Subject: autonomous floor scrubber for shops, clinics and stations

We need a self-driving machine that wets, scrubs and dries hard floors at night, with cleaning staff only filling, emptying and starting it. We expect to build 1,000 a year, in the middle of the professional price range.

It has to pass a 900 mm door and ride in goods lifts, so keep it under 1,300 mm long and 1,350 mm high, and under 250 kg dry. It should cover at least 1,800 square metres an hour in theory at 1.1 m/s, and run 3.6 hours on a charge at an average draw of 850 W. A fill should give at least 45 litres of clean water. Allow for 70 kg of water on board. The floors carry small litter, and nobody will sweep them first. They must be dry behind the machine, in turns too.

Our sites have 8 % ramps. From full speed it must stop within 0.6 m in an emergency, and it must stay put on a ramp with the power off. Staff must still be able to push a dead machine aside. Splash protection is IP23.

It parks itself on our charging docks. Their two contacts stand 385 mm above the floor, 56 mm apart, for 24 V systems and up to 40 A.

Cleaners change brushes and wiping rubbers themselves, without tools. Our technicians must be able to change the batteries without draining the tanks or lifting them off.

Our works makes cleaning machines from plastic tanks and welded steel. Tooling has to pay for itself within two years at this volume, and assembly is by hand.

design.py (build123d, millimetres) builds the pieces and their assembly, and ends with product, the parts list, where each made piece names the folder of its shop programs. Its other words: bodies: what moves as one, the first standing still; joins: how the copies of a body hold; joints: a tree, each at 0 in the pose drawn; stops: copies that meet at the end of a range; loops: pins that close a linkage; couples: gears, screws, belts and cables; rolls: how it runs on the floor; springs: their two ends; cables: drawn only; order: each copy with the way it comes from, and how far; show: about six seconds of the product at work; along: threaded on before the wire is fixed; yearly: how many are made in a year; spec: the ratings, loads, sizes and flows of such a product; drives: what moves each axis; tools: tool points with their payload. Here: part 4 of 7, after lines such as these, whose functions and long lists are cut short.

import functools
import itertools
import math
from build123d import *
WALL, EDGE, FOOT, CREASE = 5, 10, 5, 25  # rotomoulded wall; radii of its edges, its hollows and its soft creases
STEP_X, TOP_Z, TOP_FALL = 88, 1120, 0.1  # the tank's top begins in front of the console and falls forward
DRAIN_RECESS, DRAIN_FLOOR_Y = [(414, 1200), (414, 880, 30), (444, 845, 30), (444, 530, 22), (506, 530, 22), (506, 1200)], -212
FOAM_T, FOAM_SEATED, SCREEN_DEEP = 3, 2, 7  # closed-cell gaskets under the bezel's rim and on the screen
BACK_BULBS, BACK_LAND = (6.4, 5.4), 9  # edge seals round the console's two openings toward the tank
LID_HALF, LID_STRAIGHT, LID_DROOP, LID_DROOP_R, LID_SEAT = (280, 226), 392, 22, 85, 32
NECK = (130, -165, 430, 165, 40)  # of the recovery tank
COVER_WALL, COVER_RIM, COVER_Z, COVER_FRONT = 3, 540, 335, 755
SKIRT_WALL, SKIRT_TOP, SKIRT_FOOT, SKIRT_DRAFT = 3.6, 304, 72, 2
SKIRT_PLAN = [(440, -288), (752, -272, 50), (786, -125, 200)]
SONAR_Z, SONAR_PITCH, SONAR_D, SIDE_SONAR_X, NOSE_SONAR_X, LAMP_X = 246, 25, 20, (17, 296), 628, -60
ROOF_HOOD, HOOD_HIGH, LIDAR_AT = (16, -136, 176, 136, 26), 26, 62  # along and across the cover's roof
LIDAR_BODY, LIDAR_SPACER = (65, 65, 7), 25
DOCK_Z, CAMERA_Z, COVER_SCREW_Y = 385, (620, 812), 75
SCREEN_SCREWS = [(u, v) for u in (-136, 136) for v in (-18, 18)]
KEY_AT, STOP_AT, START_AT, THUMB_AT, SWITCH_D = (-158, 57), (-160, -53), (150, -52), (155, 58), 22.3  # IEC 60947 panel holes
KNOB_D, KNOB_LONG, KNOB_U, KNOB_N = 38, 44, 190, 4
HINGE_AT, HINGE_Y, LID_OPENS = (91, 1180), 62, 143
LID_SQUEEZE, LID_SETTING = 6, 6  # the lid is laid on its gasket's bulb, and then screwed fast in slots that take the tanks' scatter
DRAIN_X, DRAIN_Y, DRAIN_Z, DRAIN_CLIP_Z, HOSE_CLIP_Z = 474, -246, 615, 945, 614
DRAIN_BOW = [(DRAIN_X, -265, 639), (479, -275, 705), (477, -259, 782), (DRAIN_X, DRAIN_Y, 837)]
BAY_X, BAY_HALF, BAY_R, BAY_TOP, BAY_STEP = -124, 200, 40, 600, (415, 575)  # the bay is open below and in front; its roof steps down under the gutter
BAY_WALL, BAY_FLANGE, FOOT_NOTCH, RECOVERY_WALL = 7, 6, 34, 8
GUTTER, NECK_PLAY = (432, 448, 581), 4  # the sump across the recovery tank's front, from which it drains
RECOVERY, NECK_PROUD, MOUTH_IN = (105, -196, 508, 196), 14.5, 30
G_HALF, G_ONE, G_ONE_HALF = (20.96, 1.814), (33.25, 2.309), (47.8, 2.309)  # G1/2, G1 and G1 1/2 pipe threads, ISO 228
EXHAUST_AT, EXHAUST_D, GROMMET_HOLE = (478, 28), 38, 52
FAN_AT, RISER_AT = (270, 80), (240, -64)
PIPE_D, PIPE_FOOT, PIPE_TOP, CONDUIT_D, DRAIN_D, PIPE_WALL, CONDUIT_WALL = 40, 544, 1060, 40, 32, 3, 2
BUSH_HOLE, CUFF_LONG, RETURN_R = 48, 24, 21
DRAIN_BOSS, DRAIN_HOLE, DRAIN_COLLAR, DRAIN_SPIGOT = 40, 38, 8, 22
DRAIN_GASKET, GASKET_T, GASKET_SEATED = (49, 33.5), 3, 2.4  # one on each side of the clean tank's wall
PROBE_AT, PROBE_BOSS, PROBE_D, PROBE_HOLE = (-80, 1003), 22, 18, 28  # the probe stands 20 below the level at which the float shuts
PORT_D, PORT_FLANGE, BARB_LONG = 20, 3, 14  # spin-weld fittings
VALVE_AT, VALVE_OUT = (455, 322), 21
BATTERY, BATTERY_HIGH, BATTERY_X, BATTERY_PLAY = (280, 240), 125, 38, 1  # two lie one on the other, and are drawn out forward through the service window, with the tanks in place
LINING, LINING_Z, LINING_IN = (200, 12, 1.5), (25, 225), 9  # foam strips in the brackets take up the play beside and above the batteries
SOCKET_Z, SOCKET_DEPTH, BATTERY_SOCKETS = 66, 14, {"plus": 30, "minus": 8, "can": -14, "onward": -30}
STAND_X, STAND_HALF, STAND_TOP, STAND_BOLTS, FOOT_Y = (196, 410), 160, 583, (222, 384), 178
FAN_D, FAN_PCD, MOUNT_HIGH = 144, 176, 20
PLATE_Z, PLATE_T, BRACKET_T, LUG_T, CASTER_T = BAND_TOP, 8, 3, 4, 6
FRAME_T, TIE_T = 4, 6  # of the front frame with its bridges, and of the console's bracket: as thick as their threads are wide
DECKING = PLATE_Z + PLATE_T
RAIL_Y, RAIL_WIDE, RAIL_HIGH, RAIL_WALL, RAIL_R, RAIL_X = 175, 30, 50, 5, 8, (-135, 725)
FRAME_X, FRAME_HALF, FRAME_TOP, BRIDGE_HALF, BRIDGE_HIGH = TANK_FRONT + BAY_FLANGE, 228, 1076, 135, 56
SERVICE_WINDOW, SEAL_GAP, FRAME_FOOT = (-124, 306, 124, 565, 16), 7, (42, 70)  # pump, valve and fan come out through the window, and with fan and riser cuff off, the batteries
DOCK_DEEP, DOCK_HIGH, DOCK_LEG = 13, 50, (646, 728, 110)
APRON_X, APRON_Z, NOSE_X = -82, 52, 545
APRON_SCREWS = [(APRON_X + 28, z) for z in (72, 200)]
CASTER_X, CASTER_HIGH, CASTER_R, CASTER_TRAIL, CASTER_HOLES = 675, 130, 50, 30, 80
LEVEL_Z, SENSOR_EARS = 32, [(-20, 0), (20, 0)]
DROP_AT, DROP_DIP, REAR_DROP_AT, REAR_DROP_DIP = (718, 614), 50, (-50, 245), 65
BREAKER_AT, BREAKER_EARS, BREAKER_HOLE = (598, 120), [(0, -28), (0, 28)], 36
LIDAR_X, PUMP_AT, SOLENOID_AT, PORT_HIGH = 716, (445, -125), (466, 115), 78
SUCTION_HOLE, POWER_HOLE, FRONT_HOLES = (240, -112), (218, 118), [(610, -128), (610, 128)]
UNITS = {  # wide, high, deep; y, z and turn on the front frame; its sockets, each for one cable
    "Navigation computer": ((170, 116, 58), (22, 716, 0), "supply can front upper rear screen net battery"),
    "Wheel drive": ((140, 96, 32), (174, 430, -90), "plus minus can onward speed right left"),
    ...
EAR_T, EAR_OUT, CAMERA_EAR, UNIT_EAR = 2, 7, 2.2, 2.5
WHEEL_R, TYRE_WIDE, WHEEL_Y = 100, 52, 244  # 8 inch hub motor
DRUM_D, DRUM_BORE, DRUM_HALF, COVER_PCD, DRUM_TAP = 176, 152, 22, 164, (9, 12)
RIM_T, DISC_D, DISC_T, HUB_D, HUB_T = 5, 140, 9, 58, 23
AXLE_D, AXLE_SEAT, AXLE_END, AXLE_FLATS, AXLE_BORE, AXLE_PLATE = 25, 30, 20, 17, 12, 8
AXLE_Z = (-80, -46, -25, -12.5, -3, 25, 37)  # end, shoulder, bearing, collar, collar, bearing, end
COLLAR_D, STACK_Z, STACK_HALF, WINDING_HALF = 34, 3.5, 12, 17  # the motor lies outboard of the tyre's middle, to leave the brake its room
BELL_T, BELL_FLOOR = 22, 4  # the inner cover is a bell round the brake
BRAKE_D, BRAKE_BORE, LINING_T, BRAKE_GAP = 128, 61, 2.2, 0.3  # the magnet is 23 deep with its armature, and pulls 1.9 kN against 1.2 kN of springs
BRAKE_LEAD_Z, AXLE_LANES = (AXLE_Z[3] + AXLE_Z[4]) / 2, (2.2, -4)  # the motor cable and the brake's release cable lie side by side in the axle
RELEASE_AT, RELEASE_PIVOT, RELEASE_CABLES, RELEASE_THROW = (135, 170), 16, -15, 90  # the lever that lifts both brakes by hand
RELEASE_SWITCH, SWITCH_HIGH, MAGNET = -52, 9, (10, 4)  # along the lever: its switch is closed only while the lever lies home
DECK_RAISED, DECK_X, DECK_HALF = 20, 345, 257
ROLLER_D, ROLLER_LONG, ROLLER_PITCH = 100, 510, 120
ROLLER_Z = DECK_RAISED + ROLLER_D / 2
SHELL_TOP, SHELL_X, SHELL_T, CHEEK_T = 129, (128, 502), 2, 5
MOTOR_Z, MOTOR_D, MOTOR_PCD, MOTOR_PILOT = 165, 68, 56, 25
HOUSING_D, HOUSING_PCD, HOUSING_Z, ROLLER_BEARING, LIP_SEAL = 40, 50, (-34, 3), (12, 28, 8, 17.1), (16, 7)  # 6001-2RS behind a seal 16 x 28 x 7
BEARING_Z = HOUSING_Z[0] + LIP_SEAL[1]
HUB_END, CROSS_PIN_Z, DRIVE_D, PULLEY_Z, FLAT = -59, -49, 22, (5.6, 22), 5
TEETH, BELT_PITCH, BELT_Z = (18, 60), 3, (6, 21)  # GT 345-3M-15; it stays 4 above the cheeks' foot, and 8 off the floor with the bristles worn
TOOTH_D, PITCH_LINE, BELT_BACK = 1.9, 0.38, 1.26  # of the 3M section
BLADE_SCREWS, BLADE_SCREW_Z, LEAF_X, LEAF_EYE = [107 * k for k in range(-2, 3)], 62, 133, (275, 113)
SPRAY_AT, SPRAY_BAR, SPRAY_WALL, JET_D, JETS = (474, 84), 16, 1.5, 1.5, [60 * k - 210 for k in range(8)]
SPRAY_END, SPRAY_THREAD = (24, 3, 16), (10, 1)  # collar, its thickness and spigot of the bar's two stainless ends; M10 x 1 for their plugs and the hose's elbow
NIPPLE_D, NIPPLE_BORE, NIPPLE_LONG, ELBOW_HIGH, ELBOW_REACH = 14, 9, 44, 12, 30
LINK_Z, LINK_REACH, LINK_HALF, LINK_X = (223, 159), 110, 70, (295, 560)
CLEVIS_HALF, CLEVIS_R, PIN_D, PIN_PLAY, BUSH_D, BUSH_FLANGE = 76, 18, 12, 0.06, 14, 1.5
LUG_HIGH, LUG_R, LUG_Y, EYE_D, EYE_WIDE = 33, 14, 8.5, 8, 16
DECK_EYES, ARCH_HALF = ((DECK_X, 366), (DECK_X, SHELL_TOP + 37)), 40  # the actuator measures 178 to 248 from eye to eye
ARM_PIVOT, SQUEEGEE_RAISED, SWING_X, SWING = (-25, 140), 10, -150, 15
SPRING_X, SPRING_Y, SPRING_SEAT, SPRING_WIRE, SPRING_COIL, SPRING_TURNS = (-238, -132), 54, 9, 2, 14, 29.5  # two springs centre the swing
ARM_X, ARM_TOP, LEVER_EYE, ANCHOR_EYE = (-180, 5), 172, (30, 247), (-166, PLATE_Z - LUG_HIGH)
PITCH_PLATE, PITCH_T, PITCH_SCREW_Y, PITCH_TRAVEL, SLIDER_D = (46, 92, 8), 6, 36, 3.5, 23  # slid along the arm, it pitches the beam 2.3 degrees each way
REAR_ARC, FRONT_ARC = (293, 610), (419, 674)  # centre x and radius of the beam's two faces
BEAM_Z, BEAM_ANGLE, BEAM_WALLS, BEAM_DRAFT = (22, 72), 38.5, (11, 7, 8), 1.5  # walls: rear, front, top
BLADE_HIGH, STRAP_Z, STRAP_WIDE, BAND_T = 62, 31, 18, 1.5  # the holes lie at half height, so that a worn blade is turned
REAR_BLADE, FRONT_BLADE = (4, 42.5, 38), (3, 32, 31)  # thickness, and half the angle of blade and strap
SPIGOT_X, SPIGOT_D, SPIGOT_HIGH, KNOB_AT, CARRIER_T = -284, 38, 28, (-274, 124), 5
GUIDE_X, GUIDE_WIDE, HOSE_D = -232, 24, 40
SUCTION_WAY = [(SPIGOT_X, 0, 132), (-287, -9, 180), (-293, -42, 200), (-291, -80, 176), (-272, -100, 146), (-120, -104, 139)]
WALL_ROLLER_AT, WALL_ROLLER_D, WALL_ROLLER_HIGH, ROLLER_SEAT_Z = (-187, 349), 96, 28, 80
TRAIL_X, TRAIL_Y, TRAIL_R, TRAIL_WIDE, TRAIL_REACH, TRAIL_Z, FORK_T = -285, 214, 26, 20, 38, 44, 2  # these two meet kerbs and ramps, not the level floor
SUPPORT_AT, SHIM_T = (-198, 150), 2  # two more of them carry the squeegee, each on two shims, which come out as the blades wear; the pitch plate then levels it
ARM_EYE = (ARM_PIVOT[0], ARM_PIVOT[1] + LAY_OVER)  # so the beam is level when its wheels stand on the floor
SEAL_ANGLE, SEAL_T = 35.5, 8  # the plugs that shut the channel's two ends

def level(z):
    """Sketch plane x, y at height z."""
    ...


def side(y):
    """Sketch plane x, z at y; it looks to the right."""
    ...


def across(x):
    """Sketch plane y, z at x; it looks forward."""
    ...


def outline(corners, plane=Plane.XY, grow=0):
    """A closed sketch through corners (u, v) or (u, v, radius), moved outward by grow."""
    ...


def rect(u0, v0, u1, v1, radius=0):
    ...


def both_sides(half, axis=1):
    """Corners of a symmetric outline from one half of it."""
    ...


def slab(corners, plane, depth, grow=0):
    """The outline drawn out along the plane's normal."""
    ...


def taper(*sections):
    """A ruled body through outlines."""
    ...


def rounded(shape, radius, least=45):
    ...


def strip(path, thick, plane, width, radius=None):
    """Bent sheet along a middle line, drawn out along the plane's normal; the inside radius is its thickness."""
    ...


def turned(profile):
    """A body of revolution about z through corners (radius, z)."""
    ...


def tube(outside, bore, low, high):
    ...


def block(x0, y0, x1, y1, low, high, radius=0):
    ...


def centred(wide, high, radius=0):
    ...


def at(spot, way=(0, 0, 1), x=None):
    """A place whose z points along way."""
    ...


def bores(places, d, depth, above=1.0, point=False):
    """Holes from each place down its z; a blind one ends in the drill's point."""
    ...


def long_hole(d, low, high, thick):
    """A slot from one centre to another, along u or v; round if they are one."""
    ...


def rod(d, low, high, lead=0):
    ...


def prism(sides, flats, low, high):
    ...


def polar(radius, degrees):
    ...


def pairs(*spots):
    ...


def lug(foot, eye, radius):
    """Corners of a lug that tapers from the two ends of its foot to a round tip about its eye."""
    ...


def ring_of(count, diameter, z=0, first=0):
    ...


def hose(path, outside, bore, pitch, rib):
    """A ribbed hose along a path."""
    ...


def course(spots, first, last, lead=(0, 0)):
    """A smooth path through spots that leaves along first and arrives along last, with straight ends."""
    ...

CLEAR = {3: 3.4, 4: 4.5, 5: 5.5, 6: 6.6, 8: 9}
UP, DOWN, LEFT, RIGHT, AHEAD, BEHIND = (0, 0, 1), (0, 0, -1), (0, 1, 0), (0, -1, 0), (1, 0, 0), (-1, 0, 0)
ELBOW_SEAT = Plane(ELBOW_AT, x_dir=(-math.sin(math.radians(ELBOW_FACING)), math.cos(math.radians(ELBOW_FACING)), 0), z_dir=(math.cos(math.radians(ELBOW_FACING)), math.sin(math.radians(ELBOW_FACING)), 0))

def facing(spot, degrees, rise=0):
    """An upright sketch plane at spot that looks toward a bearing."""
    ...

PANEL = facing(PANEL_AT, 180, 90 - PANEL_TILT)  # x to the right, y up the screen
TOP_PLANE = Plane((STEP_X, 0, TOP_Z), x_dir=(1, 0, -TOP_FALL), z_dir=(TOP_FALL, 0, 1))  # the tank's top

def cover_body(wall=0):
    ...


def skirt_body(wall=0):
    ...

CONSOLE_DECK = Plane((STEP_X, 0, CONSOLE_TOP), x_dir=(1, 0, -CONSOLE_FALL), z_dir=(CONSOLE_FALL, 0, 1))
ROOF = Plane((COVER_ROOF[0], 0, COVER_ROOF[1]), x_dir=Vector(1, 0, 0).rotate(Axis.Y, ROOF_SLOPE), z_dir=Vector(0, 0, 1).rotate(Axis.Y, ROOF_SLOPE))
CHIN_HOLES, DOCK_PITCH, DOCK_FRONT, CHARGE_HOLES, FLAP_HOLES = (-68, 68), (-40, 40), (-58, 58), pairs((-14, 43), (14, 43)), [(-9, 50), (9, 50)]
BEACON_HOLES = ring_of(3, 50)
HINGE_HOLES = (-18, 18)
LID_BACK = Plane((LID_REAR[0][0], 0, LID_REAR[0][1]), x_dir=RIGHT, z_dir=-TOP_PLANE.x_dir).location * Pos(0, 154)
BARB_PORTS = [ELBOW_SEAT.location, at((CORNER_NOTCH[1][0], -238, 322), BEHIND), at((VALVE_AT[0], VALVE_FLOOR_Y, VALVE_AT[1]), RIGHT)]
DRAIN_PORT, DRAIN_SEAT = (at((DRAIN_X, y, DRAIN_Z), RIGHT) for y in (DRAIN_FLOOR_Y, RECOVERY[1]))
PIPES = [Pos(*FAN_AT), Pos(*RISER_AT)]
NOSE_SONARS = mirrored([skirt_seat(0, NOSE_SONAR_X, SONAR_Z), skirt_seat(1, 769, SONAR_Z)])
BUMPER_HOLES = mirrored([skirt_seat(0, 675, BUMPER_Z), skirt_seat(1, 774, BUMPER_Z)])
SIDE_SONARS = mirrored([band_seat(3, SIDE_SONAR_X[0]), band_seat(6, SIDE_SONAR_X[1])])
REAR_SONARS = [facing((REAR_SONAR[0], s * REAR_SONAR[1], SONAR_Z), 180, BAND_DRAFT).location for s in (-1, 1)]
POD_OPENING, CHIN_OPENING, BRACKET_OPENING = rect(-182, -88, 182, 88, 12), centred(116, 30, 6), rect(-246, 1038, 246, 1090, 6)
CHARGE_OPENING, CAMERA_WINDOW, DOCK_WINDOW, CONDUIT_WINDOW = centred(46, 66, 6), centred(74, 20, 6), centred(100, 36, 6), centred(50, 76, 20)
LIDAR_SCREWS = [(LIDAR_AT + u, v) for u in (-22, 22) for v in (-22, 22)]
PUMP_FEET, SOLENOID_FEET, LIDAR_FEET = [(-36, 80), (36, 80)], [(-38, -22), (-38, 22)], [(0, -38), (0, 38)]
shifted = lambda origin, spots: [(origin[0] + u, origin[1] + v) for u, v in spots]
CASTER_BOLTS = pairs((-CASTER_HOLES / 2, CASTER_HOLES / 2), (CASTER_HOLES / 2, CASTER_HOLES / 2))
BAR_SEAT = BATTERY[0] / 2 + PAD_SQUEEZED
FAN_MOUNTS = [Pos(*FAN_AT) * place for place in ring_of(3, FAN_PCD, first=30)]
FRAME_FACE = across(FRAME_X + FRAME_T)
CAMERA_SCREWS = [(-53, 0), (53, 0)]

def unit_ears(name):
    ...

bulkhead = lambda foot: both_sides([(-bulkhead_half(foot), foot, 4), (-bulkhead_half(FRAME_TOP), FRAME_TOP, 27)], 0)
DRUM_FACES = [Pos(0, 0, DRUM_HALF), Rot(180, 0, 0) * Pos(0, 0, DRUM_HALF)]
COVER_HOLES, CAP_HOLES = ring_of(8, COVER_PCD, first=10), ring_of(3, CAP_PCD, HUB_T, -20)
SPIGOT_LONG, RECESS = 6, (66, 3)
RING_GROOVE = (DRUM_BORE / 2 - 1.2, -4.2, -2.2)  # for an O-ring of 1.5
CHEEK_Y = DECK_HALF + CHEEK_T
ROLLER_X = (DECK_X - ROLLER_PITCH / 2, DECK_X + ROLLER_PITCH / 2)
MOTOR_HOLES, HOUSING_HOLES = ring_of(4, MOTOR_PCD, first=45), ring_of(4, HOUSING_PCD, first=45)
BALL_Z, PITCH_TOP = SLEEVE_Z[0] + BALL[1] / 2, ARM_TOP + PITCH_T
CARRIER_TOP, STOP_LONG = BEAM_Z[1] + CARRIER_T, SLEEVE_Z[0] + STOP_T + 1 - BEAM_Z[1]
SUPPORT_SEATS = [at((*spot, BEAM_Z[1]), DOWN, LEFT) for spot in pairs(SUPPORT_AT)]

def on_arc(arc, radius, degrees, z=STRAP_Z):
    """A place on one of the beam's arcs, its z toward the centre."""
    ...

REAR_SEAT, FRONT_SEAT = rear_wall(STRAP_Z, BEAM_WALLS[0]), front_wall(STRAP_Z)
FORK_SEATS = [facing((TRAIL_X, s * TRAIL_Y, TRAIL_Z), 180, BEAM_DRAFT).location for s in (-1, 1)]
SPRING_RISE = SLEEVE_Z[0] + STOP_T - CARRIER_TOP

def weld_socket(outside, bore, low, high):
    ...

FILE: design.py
DRAIN_GAP, DRAIN_TIP = RECOVERY[1] - DRAIN_FLOOR_Y - WALL - GASKET_SEATED, -WALL - 20


def drain_tail():
    """Screwed into the recovery tank's boss, it clamps the clean tank's wall between two gaskets; a bead holds the hose."""
    r, thread, tip, seat = DRAIN_D / 2, G_ONE[0] / 2, DRAIN_COLLAR + DRAIN_SPIGOT, GASKET_SEATED
    body = turned([(13, DRAIN_TIP), (thread, DRAIN_TIP), (thread, seat), (24.5, seat), (24.5, seat + 2), (r, seat + 2), (r, tip - 6), (r + 1, tip - 5), (r + 1, tip - 3), (r - 1, tip), (13, tip)])
    return body + (prism(6, 41, seat + 2, DRAIN_COLLAR) - rod(26, 0, 10))


def drain_boss():
    """A spin-weld socket; its gasket is pressed into a recess in its face."""
    rim = DRAIN_GASKET[0]
    socket = weld_socket(DRAIN_BOSS, G_ONE[0], -RECOVERY_WALL, DRAIN_GAP) + tube(rim + 4, rim - 4, DRAIN_GAP - 3, DRAIN_GAP + 1)
    return socket - rod(rim - 0.4, DRAIN_GAP, DRAIN_GAP + 2)


def band_clamp(bore):
    """A spring band, its two ears below."""
    r = bore / 2
    return tube(bore + 3, bore, 0, 12).fuse(*(block(u - 1, -r - 10, u + 1, 1.3 - r, 2, 10) for u in (-9, 9))) - rod(bore, 0, 12)


def return_bend():
    """On the basket's boss."""
    low, r, rise = -14, PIPE_D / 2, 9.5
    bend = Solid.revolve(level(rise) * Face(Wire.make_circle(r), [Wire.make_circle(r - PIPE_WALL)]), 180, Axis((RETURN_R, 0, rise), LEFT))
    return turned([(r + 2.2, low), (r + 5.5, low), (r + 5.5, 3), (r, 6), (r, rise), (r - PIPE_WALL, rise), (r - PIPE_WALL, 0), (r + 2.2, 0)]) + bend


def worm_clamp(bore):
    """Drawn tight, with its screw on top."""
    r = bore / 2
    return tube(bore + 1.4, bore, 0, 9).fuse(block(-8, r + 0.2, 8, r + 8, 0, 9, 2), at((0, r + 4.5, 4.5), AHEAD) * prism(6, 7, 8, 13))


def grommet(hole, wall=PLATE_T, bore=None, lip=2):
    r, bore = hole / 2, (bore or hole - 6) / 2
    return turned([(bore, -2), (r + lip, -2), (r + lip, 0), (r, 0), (r, wall), (r + lip, wall), (r + lip, wall + 2), (bore, wall + 2)])


# ---------------------------------------------------------------- bought units: running gear and drives
def hub_stator():
    low, high, bore, web = STACK_Z - STACK_HALF, STACK_Z + STACK_HALF, AXLE_SEAT / 2 - 0.02, AXLE_Z[4]
    tooth = block(40, -3, 68, 3, low, high) + block(67.5, -6.6, 70.1, 6.6, low, high) + block(47, -5.2, 63, 5.2, STACK_Z - WINDING_HALF, STACK_Z + WINDING_HALF, 2)
    hub = turned([(bore, web + 0.5), (bore + 0.5, web), (38, web), (38, low), (45, low), (45, high), (38, high), (38, web + 6), (22, web + 6), (22, 11), (bore, 11)])
    return hub.fuse(*(place * tooth for place in ring_of(27, 0)))


def magnet_ring():
    low, high = STACK_Z - STACK_HALF, STACK_Z + STACK_HALF
    return tube(DRUM_BORE - 0.06, 142.4, low, high).cut(*(place * block(70, -0.6, 74.5, 0.6, low, high) for place in ring_of(30, 0)))


BELL_Z, BRAKE_OUTLET = BELL_FLOOR - BELL_T - DRUM_HALF, 27


def brake_coil():
    """Magnet, springs and armature on a flange; lead and release cable leave by a gland on its back, which looks at the axle's cross hole."""
    bore, flange, back, face, rim = AXLE_SEAT / 2 - 0.02, AXLE_Z[2] + 2, AXLE_Z[3], BELL_Z + LINING_T + BRAKE_GAP, STACK_Z - WINDING_HALF - 1
    body = turned([(bore, flange + 0.5), (bore + 0.5, flange), (BRAKE_BORE / 2, flange), (BRAKE_BORE / 2, face), (BRAKE_D / 2, face), (BRAKE_D / 2, rim), (45, rim), (45, back), (bore + 0.5, back), (bore, back - 0.5)])
    return body + block(-6, BRAKE_OUTLET, 6, BRAKE_OUTLET + 9, back, AXLE_Z[4] - 1)


def axle_grommet():
    return (rod(AXLE_BORE + 0.6, 0, 10) + rod(17, -2, 0)).cut(*(Pos(x, 0) * rod(d, -2, 10) for x, d in zip(AXLE_LANES, (7, 3))))


RELEASE_AXIS = at((0, 0, RELEASE_PIVOT), BEHIND)


def release_base():
    plate = block(-26, -34, 26, 14, 0, 3, 4).cut(*bores([Pos(*spot, 3) for spot in SENSOR_EARS], CLEAR[4], 4))
    cheeks = [block(s * 8.2, -8, s * 11, 9, 2, RELEASE_PIVOT + 12) for s in (-1, 1)]
    return plate.fuse(*cheeks, RELEASE_AXIS * rod(5, -10, 10), block(-11, 5, 11, 9, RELEASE_PIVOT + 6, RELEASE_PIVOT + 12), block(-8, -32, 8, -26, 2, RELEASE_PIVOT - 5))


def release_magnet():
    return Pos(0, RELEASE_SWITCH, RELEASE_PIVOT - 5) * rod(MAGNET[0], 0, MAGNET[1])


def release_lever():
    return slab(rect(-70, RELEASE_PIVOT - 5, 4.9, RELEASE_PIVOT + 5, 4.9), across(-8), 16).cut(RELEASE_AXIS * rod(5.1, -9, 9), release_magnet())


def release_switch():
    return on_ears(block(-13, -9, 13, 9, 0, SWITCH_HIGH, 2))


def caster_plate():
    return (block(-51, -51, 51, 51, -4, 0, 9) + rod(66, -14, -4)).cut(*bores([Pos(spot) for spot in CASTER_BOLTS], CLEAR[8], 5))


def caster_fork():
    axle = (-CASTER_TRAIL, CASTER_R - CASTER_HIGH)
    legs = [slab(lug([(-32, -20), (30, -20)], axle, 13), side(y), 3) for y in (-17, 20)]
    return rod(72, -21, -14.2).fuse(*legs, at((axle[0], 0, axle[1]), LEFT) * rod(12, -24, 24))


def caster_wheel():
    return turned(both_sides([(6.05, -16.8), (12, -16.8), (13, -7), (36, -7), (38, -16), (CASTER_R, -16, 5)]))


def actuator_case():
    """About its rear eye, y along the pin."""
    eye = slab(rect(-9, -9, 9, 20, 8), side(EYE_WIDE / 2), EYE_WIDE) - at((0, 0, 0), LEFT) * rod(EYE_D + 0.05, -9, 9)
    return eye.fuse(block(-20, -20, 20, 58, 18, 50, 19), rod(32, 50, 152, 1), Pos(0, 38) * rod(36, 49, 125, 2)) - rod(EYE_WIDE + 0.2, 51, 153)


def actuator_rod():
    """About its eye."""
    return rod(EYE_WIDE, -126, 10, 1) - at((0, 0, 0), LEFT) * rod(EYE_D + 0.05, -11, 11)


def brush_motor():
    """On the cheek's inner face, with z from the outer one."""
    r, back = MOTOR_D / 2, -CHEEK_T - 150
    case = turned([(0, back), (r, back, 4), (r, -CHEEK_T), (MOTOR_PILOT / 2, -CHEEK_T), (MOTOR_PILOT / 2, -1), (4.05, -1), (4.05, -30), (27, -30), (27, -130), (0, -130)])
    return case.cut(*bores([Pos(0, 0, -CHEEK_T) * hole for hole in MOTOR_HOLES], 5, 10))


def brush_rotor():
    return turned([(0, -129.8), (26.5, -129.8), (26.5, -30.2), (4, -30.2), (4, PULLEY_Z[1]), (0, PULLEY_Z[1])]) - block(3.5, -4, 4, 4, 3, PULLEY_Z[1])


tip_radius = lambda teeth: teeth * BELT_PITCH / math.tau - PITCH_LINE


def toothed(teeth, low, high):
    return rod(2 * tip_radius(teeth), low, high).cut(*(place * rod(TOOTH_D, low, high) for place in ring_of(teeth, 2 * tip_radius(teeth) - 0.4)))


def motor_pulley():
    low, high = BELT_Z[0] - 0.2, BELT_Z[1] + 0.2
    return toothed(TEETH[0], low, high).fuse(rod(21, 3, low), rod(21, high, PULLEY_Z[1])) - (rod(8.04, 0, 25) - block(3.52, -5, 5, 5, 0, 25))


def roller_pulley():
    return toothed(TEETH[1], *PULLEY_Z) - (rod(PIN_D + 0.04, 0, 25) - block(FLAT + 0.02, -7, 7, 7, 0, 25))


def timing_belt():
    """About the motor's pulley."""
    big = Vector(-ROLLER_PITCH / 2, ROLLER_Z - MOTOR_Z)

    def loop(grow):
        small_r, big_r = (tip_radius(teeth) + grow for teeth in TEETH)
        a, b = (big.normalized().rotate(Axis.Z, s * math.degrees(math.acos((small_r - big_r) / big.length))) for s in (-1, 1))
        return Wire([Edge.make_three_point_arc(a * small_r, -big.normalized() * small_r, b * small_r), Edge.make_line(b * small_r, big + b * big_r),
                     Edge.make_three_point_arc(big + b * big_r, big + big.normalized() * big_r, big + a * big_r), Edge.make_line(big + a * big_r, a * small_r)])

    return Pos(0, 0, BELT_Z[0]) * Solid.extrude(Face(loop(BELT_BACK), [loop(0.01)]), (0, 0, BELT_Z[1] - BELT_Z[0]))


def roller_brush():
    half, r = ROLLER_LONG / 2, ROLLER_D / 2
    tufts = [spot for k in range(20) for spot in (polar(31, 18 * k - 4), polar(r, 18 * k - 5), polar(r, 18 * k + 5), polar(31, 18 * k + 4))]
    socket = rod(46, HOUSING_Z[0] - 1.5, 0).fuse(rod(DRIVE_D + 0.1, HUB_END - 0.5, 0), block(-3.15, -19, 3.15, 19, CROSS_PIN_Z - 6, 0))
    return slab(tufts, level(-half), ROLLER_LONG).cut(*(Rot(0, turn, 0) * Pos(0, 0, CHEEK_Y + out) * socket for turn, out in ((0, 0), (180, LUG_T))))


FAN_OUTLET = at((0, 0, -34), Vector(*EXHAUST_AT) - Vector(*FAN_AT))


def fan_housing():
    """Under its mounts, inlet up."""
    r = FAN_D / 2
    body = turned([(GROMMET_HOLE / 2, 0), (r, 0, 6), (r, -66, 6), (48, -66), (46, -160, 8), (0, -160), (0, -130), (4.1, -130), (4.1, -58), (r - 5, -58), (r - 5, -6), (GROMMET_HOLE / 2, -6)])
    ears = [place * (block(-22, -11, 11, 11, -4, 0, 9) - rod(CLEAR[6], -4, 0)) for place in ring_of(3, FAN_PCD, first=30)]
    guard = [block(u - 0.7, -20, u + 0.7, 20, r + 18, r + 22) for u in (-8, 0, 8)]
    return body.fuse(*ears, FAN_OUTLET * rod(EXHAUST_D, r - 4, r + 24)) - FAN_OUTLET * rod(EXHAUST_D - 6, r - 12, r + 24).cut(*guard)


def pipe_grommet():
    """It grips a standpipe, which slides in from its lead-in side."""
    r, bore = GROMMET_HOLE / 2, PIPE_D / 2 - 0.8
    return turned([(bore, -8), (r + 2, -8), (r + 2, -6), (r, -6), (r, 0), (r + 4, 0), (r + 4, 4), (bore + 3, 4), (bore, 0)])


def fan_impeller():
    vanes = [place * Rot(0, 0, 35) * block(-18, -0.6, 22, 0.6, -52, -12) for place in ring_of(9, 78)]
    return rod(8, -129.8, -50).fuse(rod(FAN_D - 18, -54, -51), *vanes)


def rubber_mount():
    return rod(20, 0, MOUNT_HIGH).cut(rod(6, 0, 8), rod(6, MOUNT_HIGH - 8, MOUNT_HIGH))


def float_cage():
    """A hood on the fan's standpipe; the ball rises in the cage that hangs beside the pipe, and shuts its seat."""
    beside = Pos(66, 0)
    hood = block(-33, -33, 99, 33, 0, 40, 33) - block(-30, -30, 96, 30, 6, 37, 30)
    cage = (rod(60, -90, 0) - rod(54, -87, 0)).cut(*(place * block(-6, -5, 6, 5, -80, -8) for place in ring_of(10, 57)))
    return (hood + beside * cage).cut(rod(GROMMET_HOLE, 0, 6), beside * rod(PIPE_D - 2 * PIPE_WALL, 0, 6))


def pump():
    """About its inlet, which looks down from the strainer's bowl."""
    motor = at((0, 0, 42), LEFT) * rod(56, 55, 125, 3)
    foot = block(-44, 62, 44, 98, 0, 3, 5).cut(*bores([Pos(*spot, 3) for spot in PUMP_FEET], CLEAR[5], 4))
    return motor.fuse(foot, block(-18, 62, 18, 98, 2, 20), block(-31, 18, 31, 56, 12, 72, 6), rod(40, 22, 76, 4), rod(10, 6, 22), block(-7, 30, 7, 44, 72, PORT_HIGH + 7), at((0, 44, PORT_HIGH), LEFT) * rod(10, 0, 16))


def solenoid_valve():
    """About its outlet, which looks down."""
    foot = block(-46, -30, -28, 30, 0, 2, 4).cut(*bores([Pos(*spot, 2) for spot in SOLENOID_FEET], CLEAR[4], 3))
    return foot.fuse(block(-31, -13, -28, 13, 1, 60), block(-29, -14, 13, 14, 24, 56, 3), rod(10, 6, 56), block(-7, -7, 7, 7, 56, PORT_HIGH + 7), at((0, -7, PORT_HIGH), RIGHT) * rod(10, 0, 16), block(-62, -16, -30, 16, 24, 58, 3))


def spray_plug():
    return (rod(SPRAY_THREAD[0], -8, 0) + rod(14, 0, 3, 0.4)) - prism(6, 5, -2, 3)


def spray_elbow():
    """On the nipple; its tail looks back, and has three barbs."""
    tail = at((0, 0, ELBOW_HIGH), BEHIND)
    barbs = [spot for z in (ELBOW_REACH - 15, ELBOW_REACH - 10, ELBOW_REACH - 5) for spot in ((4, z), (4.8, z), (4.1, z + 4.9))]
    body = rod(SPRAY_THREAD[0], -8, 0).fuse(prism(6, 14, 0, 5), rod(13, 5, ELBOW_HIGH + 7, 1), tail * turned([(0, 0), (4, 0), *barbs, (4, ELBOW_REACH), (0, ELBOW_REACH)]))
    return body.cut(rod(6, -8, ELBOW_HIGH + 3.5), tail * rod(5.5, 0, ELBOW_REACH))


def ball_valve():
    """On its nipple; the lever lies in the pocket."""
    body = rod(28, PORT_FLANGE, 32, 2).fuse(at((0, 0, VALVE_OUT), (0, -1, 0)) * rod(10, 0, 28), rod(9, 31, 38), Rot(0, 0, -50) * block(-6, -5, 26, 5, 36, 39, 4))
    return body.cut(rod(G_HALF[0], 0, PORT_FLANGE + BARB_LONG), rod(10, 0, VALVE_OUT + 4), at((0, 0, VALVE_OUT), RIGHT) * rod(7, 0, 29))


# ---------------------------------------------------------------- bought units: hoses, clips, hinges
def level_hose():
    top, low = (port * Pos(0, 0, PORT_FLANGE) for port in BARB_PORTS[:2])
    way = [top.position, (-182, -243, 757), (-196, -234, 700), (-207, -218, 585), (-212, -213, 420), (-206, -226, 345), low.position]
    return hose(course(way, ELBOW_SEAT.z_dir, AHEAD, (BARB_LONG + 1, BARB_LONG + 1)), 28, PORT_D - 0.6, 9, 1)


def drain_hose():
    """A cuff on the tail, a ribbed length that bows out, the pinch neck and the cap on its strap."""
    tip, top = DRAIN_COLLAR + DRAIN_SPIGOT, DRAIN_BOW[-1][2]
    cuff = DRAIN_PORT * turned([(DRAIN_D / 2 - 0.5, DRAIN_COLLAR), (20, DRAIN_COLLAR), (20, tip + 1), (13, tip + 1), (13, tip), (DRAIN_D / 2 - 0.5, tip)])
    bend = Axis(DRAIN_PORT.position + Vector(0, -tip - 1, DRAIN_BOW[0][2] - DRAIN_Z), BEHIND)
    elbow = Solid.revolve(Plane(DRAIN_PORT).offset(tip + 1) * Face(Wire.make_circle(19), [Wire.make_circle(13)]), 90, bend)
    start = (DRAIN_X, bend.position.Y - DRAIN_BOW[0][2] + DRAIN_Z, DRAIN_BOW[0][2])
    ribbed = hose(course([start, *DRAIN_BOW[1:]], UP, UP, (4, 4)), 38, 26, 7.4, 2)
    cap = turned([(13, top), (23, top), (23, 872), (18, 876), (18, 982), (25, 985), (25, 1030), (28, 1031), (28, 1045, 3), (0, 1045), (0, 1040), (13, 1040)])
    strap = strip([(-26, 1040), (-36, 1038), (-43, 1024), (-40, 1004), (-23, 1004)], 2.5, side(6), 12)
    return ribbed.fuse(elbow, cuff, Pos(DRAIN_X, DRAIN_Y) * (cap + strap))


def suction_hose():
    low, top = BEAM_Z[1], SUCTION_WAY[0][2]
    bore = 0.96 * SPIGOT_D / 2
    cuff = turned([(bore, low), (27, low), (27, low + 30), (24, low + 32), (24, top), (16, top), (16, low + SPIGOT_HIGH + 1), (bore, low + SPIGOT_HIGH + 1)])
    return hose(course(SUCTION_WAY, UP, AHEAD, (6, SUCTION_WAY[-1][0] - GUIDE_X + 6)), HOSE_D, 32, 8, 2.5) + Pos(SPIGOT_X, 0) * cuff


def pipe_clip(bore, wall, reach, wide, seat):
    """A springy C on a foot with one screw, its mouth along z."""
    ring = at((0, 0, reach), LEFT) * tube(bore + 2 * wall, bore, -wide / 2, wide / 2)
    body = ring + block(-0.36 * bore, -wide / 2, 0.36 * bore, wide / 2, 0, reach - 0.36 * bore)
    return body.cut(block(-0.43 * bore, -wide, 0.43 * bore, wide, reach, 2 * reach), rod(CLEAR[4], 0, reach), rod(10, seat, reach))


def lid_seal():
    """Pushed on the lip of the recovery tank's neck; on the plane of the tank's top."""
    mouth = lambda grow, low, high: slab(rect(*NECK), level(1000), 200, grow) & slab(rect(-100, -300, 500, 300), TOP_PLANE.offset(low), high - low)
    return mouth(-MOUTH_IN + 14, NECK_PROUD - RECOVERY_WALL - 2.5, LID_SEAT + LID_SQUEEZE / 2).cut(mouth(-MOUTH_IN - 3, 0, 50), mouth(0, NECK_PROUD - RECOVERY_WALL, NECK_PROUD) - mouth(-MOUTH_IN, 0, 50))


def neck_seal():
    """Pushed on the edge of the clean tank's opening; its lip takes up the play round the neck."""
    band = lambda grow, low, high: slab(rect(*NECK), level(1000), 200, grow) & slab(rect(-100, -300, 500, 300), TOP_PLANE.offset(low), high - low)
    return band(NECK_PLAY + 7, -WALL - 2, 2).cut(band(-0.5, -20, 20), band(30, -WALL, 0) - band(NECK_PLAY, -20, 20))


def console_seal(opening, bulb):
    """Pushed on the edge of an opening in the console; its bulb lies on the tank."""
    band = lambda grow, low, high: slab(opening, level(low), high - low, grow)
    return band(BACK_LAND, -WALL - 2.5, bulb).cut(band(-2, -20, 20), band(20, -WALL, 0) - band(0, -20, 20))


def bulkhead_seal():
    """Pushed on the edge of the bulkhead; the cover presses its bulb."""
    open_foot = bulkhead(DECKING)
    band = slab(open_foot, across(FRAME_X - 1), FRAME_T + 3, SEAL_GAP + 2).cut(slab(open_foot, across(FRAME_X - 2), 10, -8), slab(open_foot, across(FRAME_X), FRAME_T))
    return band & cover_body(COVER_WALL - 0.5) & block(500, -300, 600, 300, COVER_Z, 1200)


def lidar_seal():
    """A collar on the lidar, which fills the hood's window."""
    band = lambda grow: slab(centred(*LIDAR_BODY), level(HOOD_HIGH - 3.5), 6, grow)
    return band(3.6) - band(-0.4)


HINGE_AXIS = at((HINGE_AT[0], 0, HINGE_AT[1]), LEFT)
LEAF_T = 2.5


def hinge_base():
    leaf = block(-68, -28, 1, 28, 0, LEAF_T, 3).cut(block(-2.5, -12, 2, 12, 0, 4), *bores([Pos(62 - STEP_X, y, LEAF_T) for y in HINGE_HOLES], CLEAR[4], 3))
    return (CONSOLE_DECK.location * leaf).fuse(HINGE_AXIS * (rod(9, -28, 28) - tube(10, 4, -12, 12)))


def hinge_wing():
    leaf = (block(-28, -19, 28, 16, 0, LEAF_T, 3) + block(-11.8, 0, 11.8, 26, 0, LEAF_T)).cut(*(long_hole(CLEAR[4], (y, -LID_SETTING), (y, LID_SETTING), LEAF_T) for y in HINGE_HOLES))
    return (LID_BACK * leaf).fuse(HINGE_AXIS * rod(9, -11.8, 11.8)) - HINGE_AXIS * rod(4.1, -12, 12)


# ---------------------------------------------------------------- bought units: controls, sensors, supply
def touchscreen():
    ears = block(-143, -26, 143, 26, -16, -15, 4).cut(*bores([Pos(*spot, -15) for spot in SCREEN_SCREWS], CLEAR[4], 3))
    return block(-124, -80, 124, 80, -27, -SCREEN_DEEP, 4).fuse(ears, block(-40, -30, 40, 10, -38, -27, 2))


def panel_switch(head):
    """An M22 barrel and its contact block under a head."""
    return turned([(0, -46), (9, -46), (9, -16), (11, -16), (11, 0), *head])


def key_switch():
    return panel_switch([(15, 0), (14, 7, 2), (9, 7), (9, 9), (0, 9)]) - block(-1, -4, 1, 4, -10, 9)


def key_with_tag():
    bow = slab(rect(-10, 10, 10, 32, 8), across(-1.5), 3)
    ring = at((0, -14, 24), (1, 0, 0.5)) * Solid.make_torus(11, 1)
    cord = at((0, -24, 24), (-26, -58, -16)) * rod(2, 0, 67)
    return block(-1, -4, 1, 4, -10, 12).fuse(bow, ring, cord, block(-56, -149, -19, -76, 8, 9.5, 3))


def thumb_switch():
    """Two rocker keys, and the collar round the speed knob."""
    body = panel_switch([(13, 0), (13, 1), (0, 1)]).fuse(slab([(-30, 0), (30, 0), (26, 17, 5), (-26, 17, 5)], across(-14), 30), *(block(-9, v - 8, 3, v + 8, 16, 19, 3) for v in (-12, 12)))
    axis, reach = at((0, 0, KNOB_N), AHEAD), KNOB_U - THUMB_AT[0]
    collar = turned([(0, reach - 3.5), (21, reach - 3.5, 2), (25, reach + 16), (22.5, reach + 16), (20, reach - 1), (0, reach - 1)])
    return body.fuse(axis * collar, block(14, -6, reach - 3, 6, 0, 10)) - axis * rod(6.1, 2, reach)


def beacon_lens():
    return turned([(32.98, 14), (36, 14), (34, 44, 6), (0, 45), (0, 42), (31, 41, 3), (32.58, 19)])


def beacon_base():
    return turned([(0, 0), (36, 0), (36, 14), (33, 14), (32.6, 19), (12, 19), (10, 34), (0, 34)]).cut(*(hole * rod(4, 0, 10) for hole in BEACON_HOLES))


def snap_barrel(d=SONAR_D, wall=SKIRT_WALL):
    """Two arms, rooted at the back, catch behind the wall."""
    r, catch, back = d / 2, -wall - 0.1, SKIRT_WALL - wall - 14
    arm = slab([(r - 1.5, back + 1), (r - 0.3, back + 1), (r + 0.45, catch), (r - 0.75, catch)], across(-2), 4)
    pocket = block(-2.5, r - 2.2, 2.5, r + 1, back + 1.5, catch + 0.5)
    return rod(d - 0.2, back, 0.5).cut(*(turn * pocket for turn in ring_of(2, 0))).fuse(*(turn * arm for turn in ring_of(2, 0)))


def sonar_housing():
    plate = slab(centred(SONAR_PITCH + 27, 27, 13.5), level(0), 2)
    spots = [Pos(u * SONAR_PITCH / 2, 0) for u in (-1, 1)]
    return plate.fuse(*(spot * snap_barrel() for spot in spots)).cut(*(spot * tube(19, 13.5, -1, 2) for spot in spots))


def marker_lamp():
    return taper(outline(centred(48, 28, 13.9)), outline(centred(48, 28, 13.9), level(4), -2)) + snap_barrel()


def depth_camera():
    """Behind its window, looking along z."""
    ears = block(-59, -9, 59, 9, -CAMERA_EAR, 0, 4).cut(*bores([Pos(spot) for spot in CAMERA_SCREWS], CLEAR[4], 4))
    return block(-45, -13, 45, 13, -25, 0, 6).fuse(ears, slab(CAMERA_WINDOW, level(0), 2, -1)).cut(*(Pos(u, 0) * rod(9, 1, 2) for u in (-25, 0, 25)))


def rear_camera():
    flange = block(-77, -22, 77, 22, 0, 3, 6).cut(*bores([Pos(u, 0, 3) for u in CHIN_HOLES], CLEAR[4], 4))
    return flange.fuse(slab(CHIN_OPENING, level(-28), 28, -1), block(-50, -15, 50, 15, 3, 6, 8)).cut(block(-44, -10, 44, 10, 2, 6, 9), *(Pos(u, 0) * rod(9, 1, 2) for u in (-25, 0, 25)))


def top_lidar():
    body = slab(centred(*LIDAR_BODY), level(0), 34) + turned([(0, 34), (25, 34), (24, 60, 22), (0, 60)])
    return body.cut(*bores([at((u - LIDAR_AT, v, 0), DOWN) for u, v in LIDAR_SCREWS], 3, 7))


def low_lidar():
    ears = block(-9, -45, 9, 45, 0, 2, 4).cut(*bores([Pos(*spot, 2) for spot in LIDAR_FEET], CLEAR[4], 3))
    return block(-30, -30, 30, 30, 0, 19, 5).fuse(ears, rod(52, 18, 44, 2))


def on_ears(body, screw=4):
    return body + block(-26, -8, 26, 8, 0, EAR_T, 3).cut(*bores([Pos(*spot, EAR_T) for spot in SENSOR_EARS], CLEAR[screw], 3))


def drop_sensor():
    """Its two lenses look along -y."""
    return on_ears(block(-12, -22, 12, 16, 0, 20, 3)).cut(*(at((u, -22, 10), RIGHT) * rod(7, -1, 0) for u in (-5, 5)))


def level_sensor():
    """It feels the clean water through the wall of the bay."""
    return on_ears(rod(28, 0, BAY_HALF - BAY_WALL - STAND_HALF - 2, 1), 3)


def waste_probe():
    """On its boss, reaching out through the clean tank's front."""
    neck = FRAME_X + FRAME_T - RECOVERY[2] - PORT_FLANGE
    return turned([(0, -24), (5, -19), (5, -11), (8, -11), (8, 0), (PROBE_D / 2, 0), (PROBE_D / 2, neck), (0, neck)]) + prism(6, 19, neck, neck + 8)


def main_breaker():
    """Behind the nose plate, through which its lever looks; two studs on top."""
    body = block(-24, -37, 24, 37, -44, 0, 4).fuse(rod(BREAKER_HOLE - 2, 0, 10, 1), block(-4, -14, 4, 14, 10, 24, 3), *(block(u - 7, 36, u + 7, 43, -44, -32) for u in (-12, 12)))
    return body.cut(*(Pos(spot) * rod(4, -8, 0) for spot in BREAKER_EARS))


def safety_bumper():
    """A rubber edge with a contact strip, round the foot of the skirt."""
    ring = lambda z, grow: outline(both_sides(SKIRT_PLAN), level(z), grow)
    roll = slab(both_sides(SKIRT_PLAN), level(56), 28, 22)
    lip = roll.fillet(12, roll.edges() - roll.edges().filter_by(Axis.Z)) + taper(ring(80, 9), ring(100, 7))
    edge = lip.cut(skirt_body(), slab(both_sides(SKIRT_PLAN), level(40), 14, 1)) & slab([(646, 50), (900, 50), (900, 110), (622, 110)], side(400), 800)
    return edge.cut(*bores([hole * Rot(180, 0, 0) for hole in BUMPER_HOLES], 5, 5.5))


def charging_socket():
    """On the frame's cheek, just behind the window in the cover."""
    ears = block(-22, -50, 22, 50, 0, 3, 5).cut(*bores([Pos(*spot, 3) for spot in CHARGE_HOLES], CLEAR[4], 4))
    return (slab(CHARGE_OPENING, level(0), 31, -1) + ears) - block(-17, -22, 17, 22, 9, 31, 3)


DOCK_POLES = (-28, 28)


def dock_contact():
    return block(-18, -14, 18, 14, 10, 15, 3)


def dock_block():
    inserts = bores([at((u, 0, 0), DOWN) for u in DOCK_PITCH], 6, 9) + bores([Pos(u, 0, DOCK_DEEP) for u in DOCK_FRONT], 4, 8)
    return (block(-66, -22, 66, 22, 0, DOCK_DEEP, 6) + rod(20, -16, 0)).cut(*(Pos(u, 0) * dock_contact() for u in DOCK_POLES), *inserts)


def battery():
    """Its sockets and its grip are on the front."""
    (long, wide), high = BATTERY, BATTERY_HIGH
    panel = block(long / 2, -40, long / 2 + SOCKET_DEPTH, 42, SOCKET_Z - 12, SOCKET_Z + 12, 3)
    return rounded(block(-long / 2, -wide / 2, long / 2, wide / 2, 0, high, 8), 4).fuse(panel).cut(block(long / 2 - 8, -50, long / 2, 50, 16, 40), block(long / 2 - 24, -50, long / 2 - 8, 50, 16, 50))


def unit_sockets(name):
    (wide, high, deep), _, uses = UNITS[name]
    return {use: Vector(wide * ((k + 0.5) / len(uses.split()) - 0.5), 12 - high / 2, deep + 6) for k, use in enumerate(uses.split())}


def unit(name):
    """A cased unit on ears, with cooling ribs and a row of keyed sockets."""
    wide, high, deep = UNITS[name][0]
    ears = block(-wide / 2 - 2 * EAR_OUT, -high / 2, wide / 2 + 2 * EAR_OUT, high / 2, 0, UNIT_EAR, 3).cut(*bores([Pos(*spot, UNIT_EAR) for spot in unit_ears(name)], CLEAR[4], 3))
    sockets = [block(s.X - 7, s.Y - 6, s.X + 7, s.Y + 6, deep, s.Z) for s in unit_sockets(name).values()]
    ribs = [block(u - 1, 28 - high / 2, u + 1, high / 2 - 4, deep, deep + 6) for u in range(8 - wide // 2, wide // 2 - 7, 12)] if high > 80 else []
    return block(-wide / 2, -high / 2, wide / 2, high / 2, 0, deep, 3).fuse(ears, *sockets, *ribs)

# ---------------------------------------------------------------- where the copies stand
HERE, SIGNS, OVER = [Location()], (-1, 1), Rot(180, 0, 0)
each = lambda places, *offsets: [place * offset for place in places for offset in offsets]
lifted = lambda places, z: each(places, Pos(0, 0, z))
flipped = lambda places, z=0: each(places, Pos(0, 0, z) * OVER)

spots_at = lambda spots, z=0: [Pos(*spot, z) for spot in spots]
either_side = lambda spot, inner, thick=LUG_T: [side(y).location * Pos(spot) for y in (-inner, inner + thick)]
outward = lambda spot, y: [at((spot[0], s * y, spot[1]), (0, s, 0)) for s in SIGNS]

HUBS = outward((0, WHEEL_R), WHEEL_Y)
WHEEL_COVERS = each(HUBS, *DRUM_FACES)
CASTER = Pos(CASTER_X, 0, CASTER_HIGH)
CASTER_AXLE = at((CASTER_X - CASTER_TRAIL, 0, CASTER_R), LEFT)

DECK_SIDES = [Pos(DECK_X, 0) * Rot(0, 0, turn) for turn in (0, 180)]
CHEEK_FACES = each(DECK_SIDES, side(-CHEEK_Y).location)
MOTORS = each(CHEEK_FACES, Pos(0, MOTOR_Z))
SPRAY_ENDS, NIPPLE = outward(SPRAY_AT, DECK_HALF), Pos(SPRAY_AT[0], SOLENOID_AT[1], SPRAY_AT[1] + SPRAY_BAR / 2)
SPRAY_TAIL = NIPPLE * at((-ELBOW_REACH, 0, NIPPLE_LONG + ELBOW_HIGH), AHEAD)
ROLLERS = [at((x, 0, ROLLER_Z), way) for x, way in zip(ROLLER_X, (RIGHT, LEFT))]  # z toward the driven end
ROLLER_ENDS = [face * Pos(s * ROLLER_PITCH / 2, ROLLER_Z, LUG_T * (s > 0)) for faces in (CHEEK_FACES, CHEEK_FACES[::-1]) for face, s in zip(faces, SIGNS)]
LEAVES = each(DECK_SIDES, Plane((0, -LEAF_EYE[0], LEAF_EYE[1]), x_dir=RIGHT, z_dir=BEHIND).location)
PIVOTS = [pivot for x in LINK_X for pivot in ((x, LINK_Z[0]), (x - LINK_REACH, LINK_Z[1]))] + [ARM_PIVOT]

RAISED = Pos(ARM_PIVOT[0], 0, ARM_PIVOT[1]) * Rot(0, SQUEEGEE_RAISED, 0) * Pos(-ARM_EYE[0], 0, -ARM_EYE[1])
raised = lambda places: [RAISED * place for place in places]
SWING_AXIS = RAISED * Pos(SWING_X, 0)
ROLL_AXIS, PITCH_SEATS = SWING_AXIS * Pos(0, 0, BALL_Z), raised(spots_at(pairs((SWING_X, PITCH_SCREW_Y)), PITCH_TOP))
WALL_STUDS = raised(spots_at(pairs(WALL_ROLLER_AT), ROLLER_SEAT_Z))
SPRING_SEATS = raised(spots_at(pairs((SPRING_X[0], SPRING_Y)), CARRIER_TOP) + spots_at(pairs((SPRING_X[1], SPRING_Y)), CARRIER_TOP + SPRING_RISE))
SPRING_EYES = lifted(SPRING_SEATS, SPRING_SEAT + SPRING_WIRE / 2)
dog_seats = lambda angles, long: raised([on_arc(REAR_ARC, REAR_SEAT - REAR_BLADE[0] - BAND_T - long, a) for a in angles])
FORKS = raised([seat * Rot(0, 0, turn) for seat, turn in zip(FORK_SEATS + lifted(SUPPORT_SEATS, 2 * SHIM_T), (0, 180, 180, 0))])
END_SEALS = raised([Pos(REAR_ARC[0], 0) * Rot(0, 0, 180 + s * SEAL_ANGLE) * side(SEAL_T / 2).location for s in SIGNS])
TRAIL_AXLES = each(FORKS, at((0, 0, TRAIL_REACH), AHEAD))
EYES = [Vector(x, 0, z) for x, z in (*DECK_EYES, ANCHOR_EYE)] + [(RAISED * Pos(LEVER_EYE[0], 0, LEVER_EYE[1])).position]
ACTUATORS = [at(eye, EYES[k | 1] - EYES[k & 2], Vector(LEFT).cross(EYES[k | 1] - EYES[k & 2])) for k, eye in enumerate(EYES)]
EYE_PINS = [at(eye - Vector(0, LUG_Y + LUG_T), LEFT) for eye in EYES]

FAN = Pos(*FAN_AT, STAND_TOP - BRACKET_T - MOUNT_HIGH)
FLOAT_HOOD = Pos(*FAN_AT, PIPE_TOP - 8)
MOUNTS = lifted(FAN_MOUNTS, FAN.position.Z)
on_frame = lambda spots, z=0: [FRAME_FACE.location * place for place in spots_at(spots, z)]
on_panel = lambda spots, z=0: [PANEL.location * place for place in spots_at(spots, z)]
on_roof = lambda spots, z=0: [ROOF.location * place for place in spots_at(spots, z)]
BRIDGES = on_frame([(0, z) for z in CAMERA_Z])
CAMERAS = lifted(BRIDGES, COVER_FRONT - COVER_WALL - FRAME_T - FRAME_FACE.origin.X)
looking = lambda spot, y, way, dip: Plane((spot[0], y, spot[1]), x_dir=Vector(0, way, 0).cross(Vector(1, 0, 0).rotate(Axis.Y, dip)), z_dir=(0, way, 0)).location
DROP_SENSORS = [looking(DROP_AT, s * (BRIDGE_HALF - FRAME_T), -s, DROP_DIP) for s in SIGNS] + [looking(REAR_DROP_AT, s * (RAIL_Y + RAIL_WIDE / 2 + AXLE_PLATE), s, 180 - REAR_DROP_DIP) for s in SIGNS]
NOSE_SEATS = either_side((0, 0), RAIL_Y + RAIL_WIDE / 2)
BREAKER = at((BREAKER_AT[0], RAIL_Y + RAIL_WIDE / 2, BREAKER_AT[1]), LEFT, BEHIND)
RELEASE = at((APRON_X, *RELEASE_AT), BEHIND, RIGHT)
on_cheeks = lambda spots, y: [place for spot in spots for place in outward(spot, y)]
BATTERY_BRACKETS = [Pos(BATTERY_X, 0, DECKING) * Rot(0, 0, turn) for turn in (180, 0)]
LININGS = [*(at((0, BATTERY[1] / 2 + BATTERY_PLAY, z), RIGHT) for z in LINING_Z), at((0, BATTERY[1] / 2 - LINING_IN, 2 * BATTERY_HIGH + BATTERY_PLAY), DOWN)]
BATTERY_BARS = [facing((BATTERY_X + s * BAR_SEAT, 0, DECKING + BATTERY_HIGH), bearing).location for s, bearing in ((-1, 180), (1, 0))]
RISER_TOP = PIPES[1] * Pos(0, 0, PIPE_TOP + 2.5) * Rot(0, 0, 225)
LEVEL_SENSOR = facing((sum(STAND_X) / 2, STAND_HALF, DECKING + LEVEL_Z), 90).location
SONARS = REAR_SONARS + SIDE_SONARS + NOSE_SONARS
KNOB = PANEL.location * at((KNOB_U, THUMB_AT[1], KNOB_N), AHEAD)
HINGES = [Pos(0, s * HINGE_Y) for s in SIGNS]

PLACES = {
    # chassis
    "Chassis plate": [Pos(0, 0, PLATE_Z)],
    "Rail": [Pos(RAIL_X[0], s * RAIL_Y, PLATE_Z - RAIL_HIGH / 2) for s in SIGNS],
    "Axle bracket": either_side((0, WHEEL_R), RAIL_Y + RAIL_WIDE / 2, AXLE_PLATE),
    "Nose plate": NOSE_SEATS[:1],
    "Breaker plate": NOSE_SEATS[1:],
    "Bumper bar": [Pos(0, 0, SKIRT_FOOT)],
    "Rear apron": HERE,
    "Apron screw": flipped([place for spot in APRON_SCREWS for place in outward(spot, RAIL_Y + RAIL_WIDE / 2 - LUG_T)]),
    "Release base": [RELEASE],
    "Release lever": [RELEASE],
    "Release screw": each([RELEASE], *spots_at(SENSOR_EARS, 3)),
    "Release magnet": [RELEASE],
    "Release switch": [RELEASE * Pos(0, RELEASE_SWITCH)],
    "Release switch screw": each([RELEASE], *spots_at(shifted((0, RELEASE_SWITCH), SENSOR_EARS), EAR_T)),
    "Caster bracket": [CASTER],
    "Lift clevis": [Pos(x, 0, LINK_Z[0]) for x in LINK_X],
    "Arm hanger": either_side(ARM_PIVOT, CLEVIS_HALF - LUG_T),
    "Actuator lug": each(either_side(ANCHOR_EYE, LUG_Y), Rot(0, 0, 180)),
    "Actuator arch": either_side(DECK_EYES[0], LUG_Y),
    "Battery ramp": HERE,
    "Power grommet": [Pos(*POWER_HOLE, PLATE_Z)],
    "Front grommet": spots_at([*FRONT_HOLES, EXHAUST_AT], PLATE_Z),
    "Drop sensor": DROP_SENSORS,
    "Drop sensor screw": each(DROP_SENSORS, *spots_at(SENSOR_EARS, EAR_T)),
    "Breaker": [BREAKER],
    "Breaker screw": each([BREAKER], *spots_at(BREAKER_EARS, LUG_T)),
    "Caster plate": [CASTER],
    "Caster fork": [CASTER],
    "Caster wheel": [CASTER_AXLE],
    "Caster bolt": flipped(each([CASTER], *spots_at(CASTER_BOLTS)), -4),
    "Caster nut": each([CASTER], *spots_at(CASTER_BOLTS, CASTER_T)),
    # hub motors
    "Wheel axle": HUBS,
    "Axle nut": flipped(HUBS, AXLE_Z[1] - AXLE_PLATE),
    "Axle grommet": lifted(HUBS, AXLE_Z[0]),
    "Hub stator": HUBS,
    "Magnet ring": HUBS,
    "Brake coil": HUBS,
    "Brake disc": HUBS,
    "Encoder head": HUBS,
    "Encoder ring": HUBS,
    "Wheel drum": HUBS,
    "Tyre": HUBS,
    "Outer wheel cover": WHEEL_COVERS[::2],
    "Inner wheel cover": WHEEL_COVERS[1::2],
    "Cover O-ring": lifted(WHEEL_COVERS, sum(RING_GROOVE[1:]) / 2),
    "Wheel bearing inner": lifted(WHEEL_COVERS, RECESS[1]),
    "Wheel bearing outer": lifted(WHEEL_COVERS, RECESS[1]),
    "Shaft seal": lifted(WHEEL_COVERS[1::2], HUB_T),
    "Wheel screw": lifted(each(WHEEL_COVERS, *COVER_HOLES), RIM_T),
    # brush deck and its lift
    "Deck shell": HERE,
    "Right cheek": [side(-DECK_HALF).location],
    "Left cheek": [side(CHEEK_Y).location],
    "Idler plate": lifted(ROLLER_ENDS[1::2], -LUG_T),
    "Deck lug": either_side(DECK_EYES[1], LUG_Y),
    "Spray bar": [Pos(SPRAY_AT[0], 0, SPRAY_AT[1])],
    "Spray nipple": [NIPPLE],
    "Spray end": SPRAY_ENDS,
    "Spray plug": lifted(SPRAY_ENDS, CHEEK_T),
    "Spray elbow": lifted([NIPPLE], NIPPLE_LONG),
    "Deck clevis": [Pos(x - LINK_REACH, 0, LINK_Z[1]) * OVER for x in LINK_X],
    "Leaf lug": each(LEAVES, Pos(0, 0, LEAF_X - CHEEK_T), Pos(0, 0, -LEAF_X)),
    "Brush motor": MOTORS,
    "Brush rotor": MOTORS,
    "Motor screw": each(MOTORS, *MOTOR_HOLES),
    "Motor pulley": MOTORS,
    "Roller pulley": ROLLER_ENDS[::2],
    "Timing belt": MOTORS,
    "Roller brush": ROLLERS,
    "Bearing housing": ROLLER_ENDS,
    "Housing screw": lifted(each(ROLLER_ENDS, *HOUSING_HOLES), HOUSING_Z[1]),
    "Roller bearing inner": flipped(ROLLER_ENDS, BEARING_Z + ROLLER_BEARING[2]) + lifted(ROLLER_ENDS, HOUSING_Z[1] - ROLLER_BEARING[2]),
    "Roller bearing outer": flipped(ROLLER_ENDS, BEARING_Z + ROLLER_BEARING[2]) + lifted(ROLLER_ENDS, HOUSING_Z[1] - ROLLER_BEARING[2]),
    "Roller seal": lifted(ROLLER_ENDS, HOUSING_Z[0]),
    "Roller hub": ROLLER_ENDS,
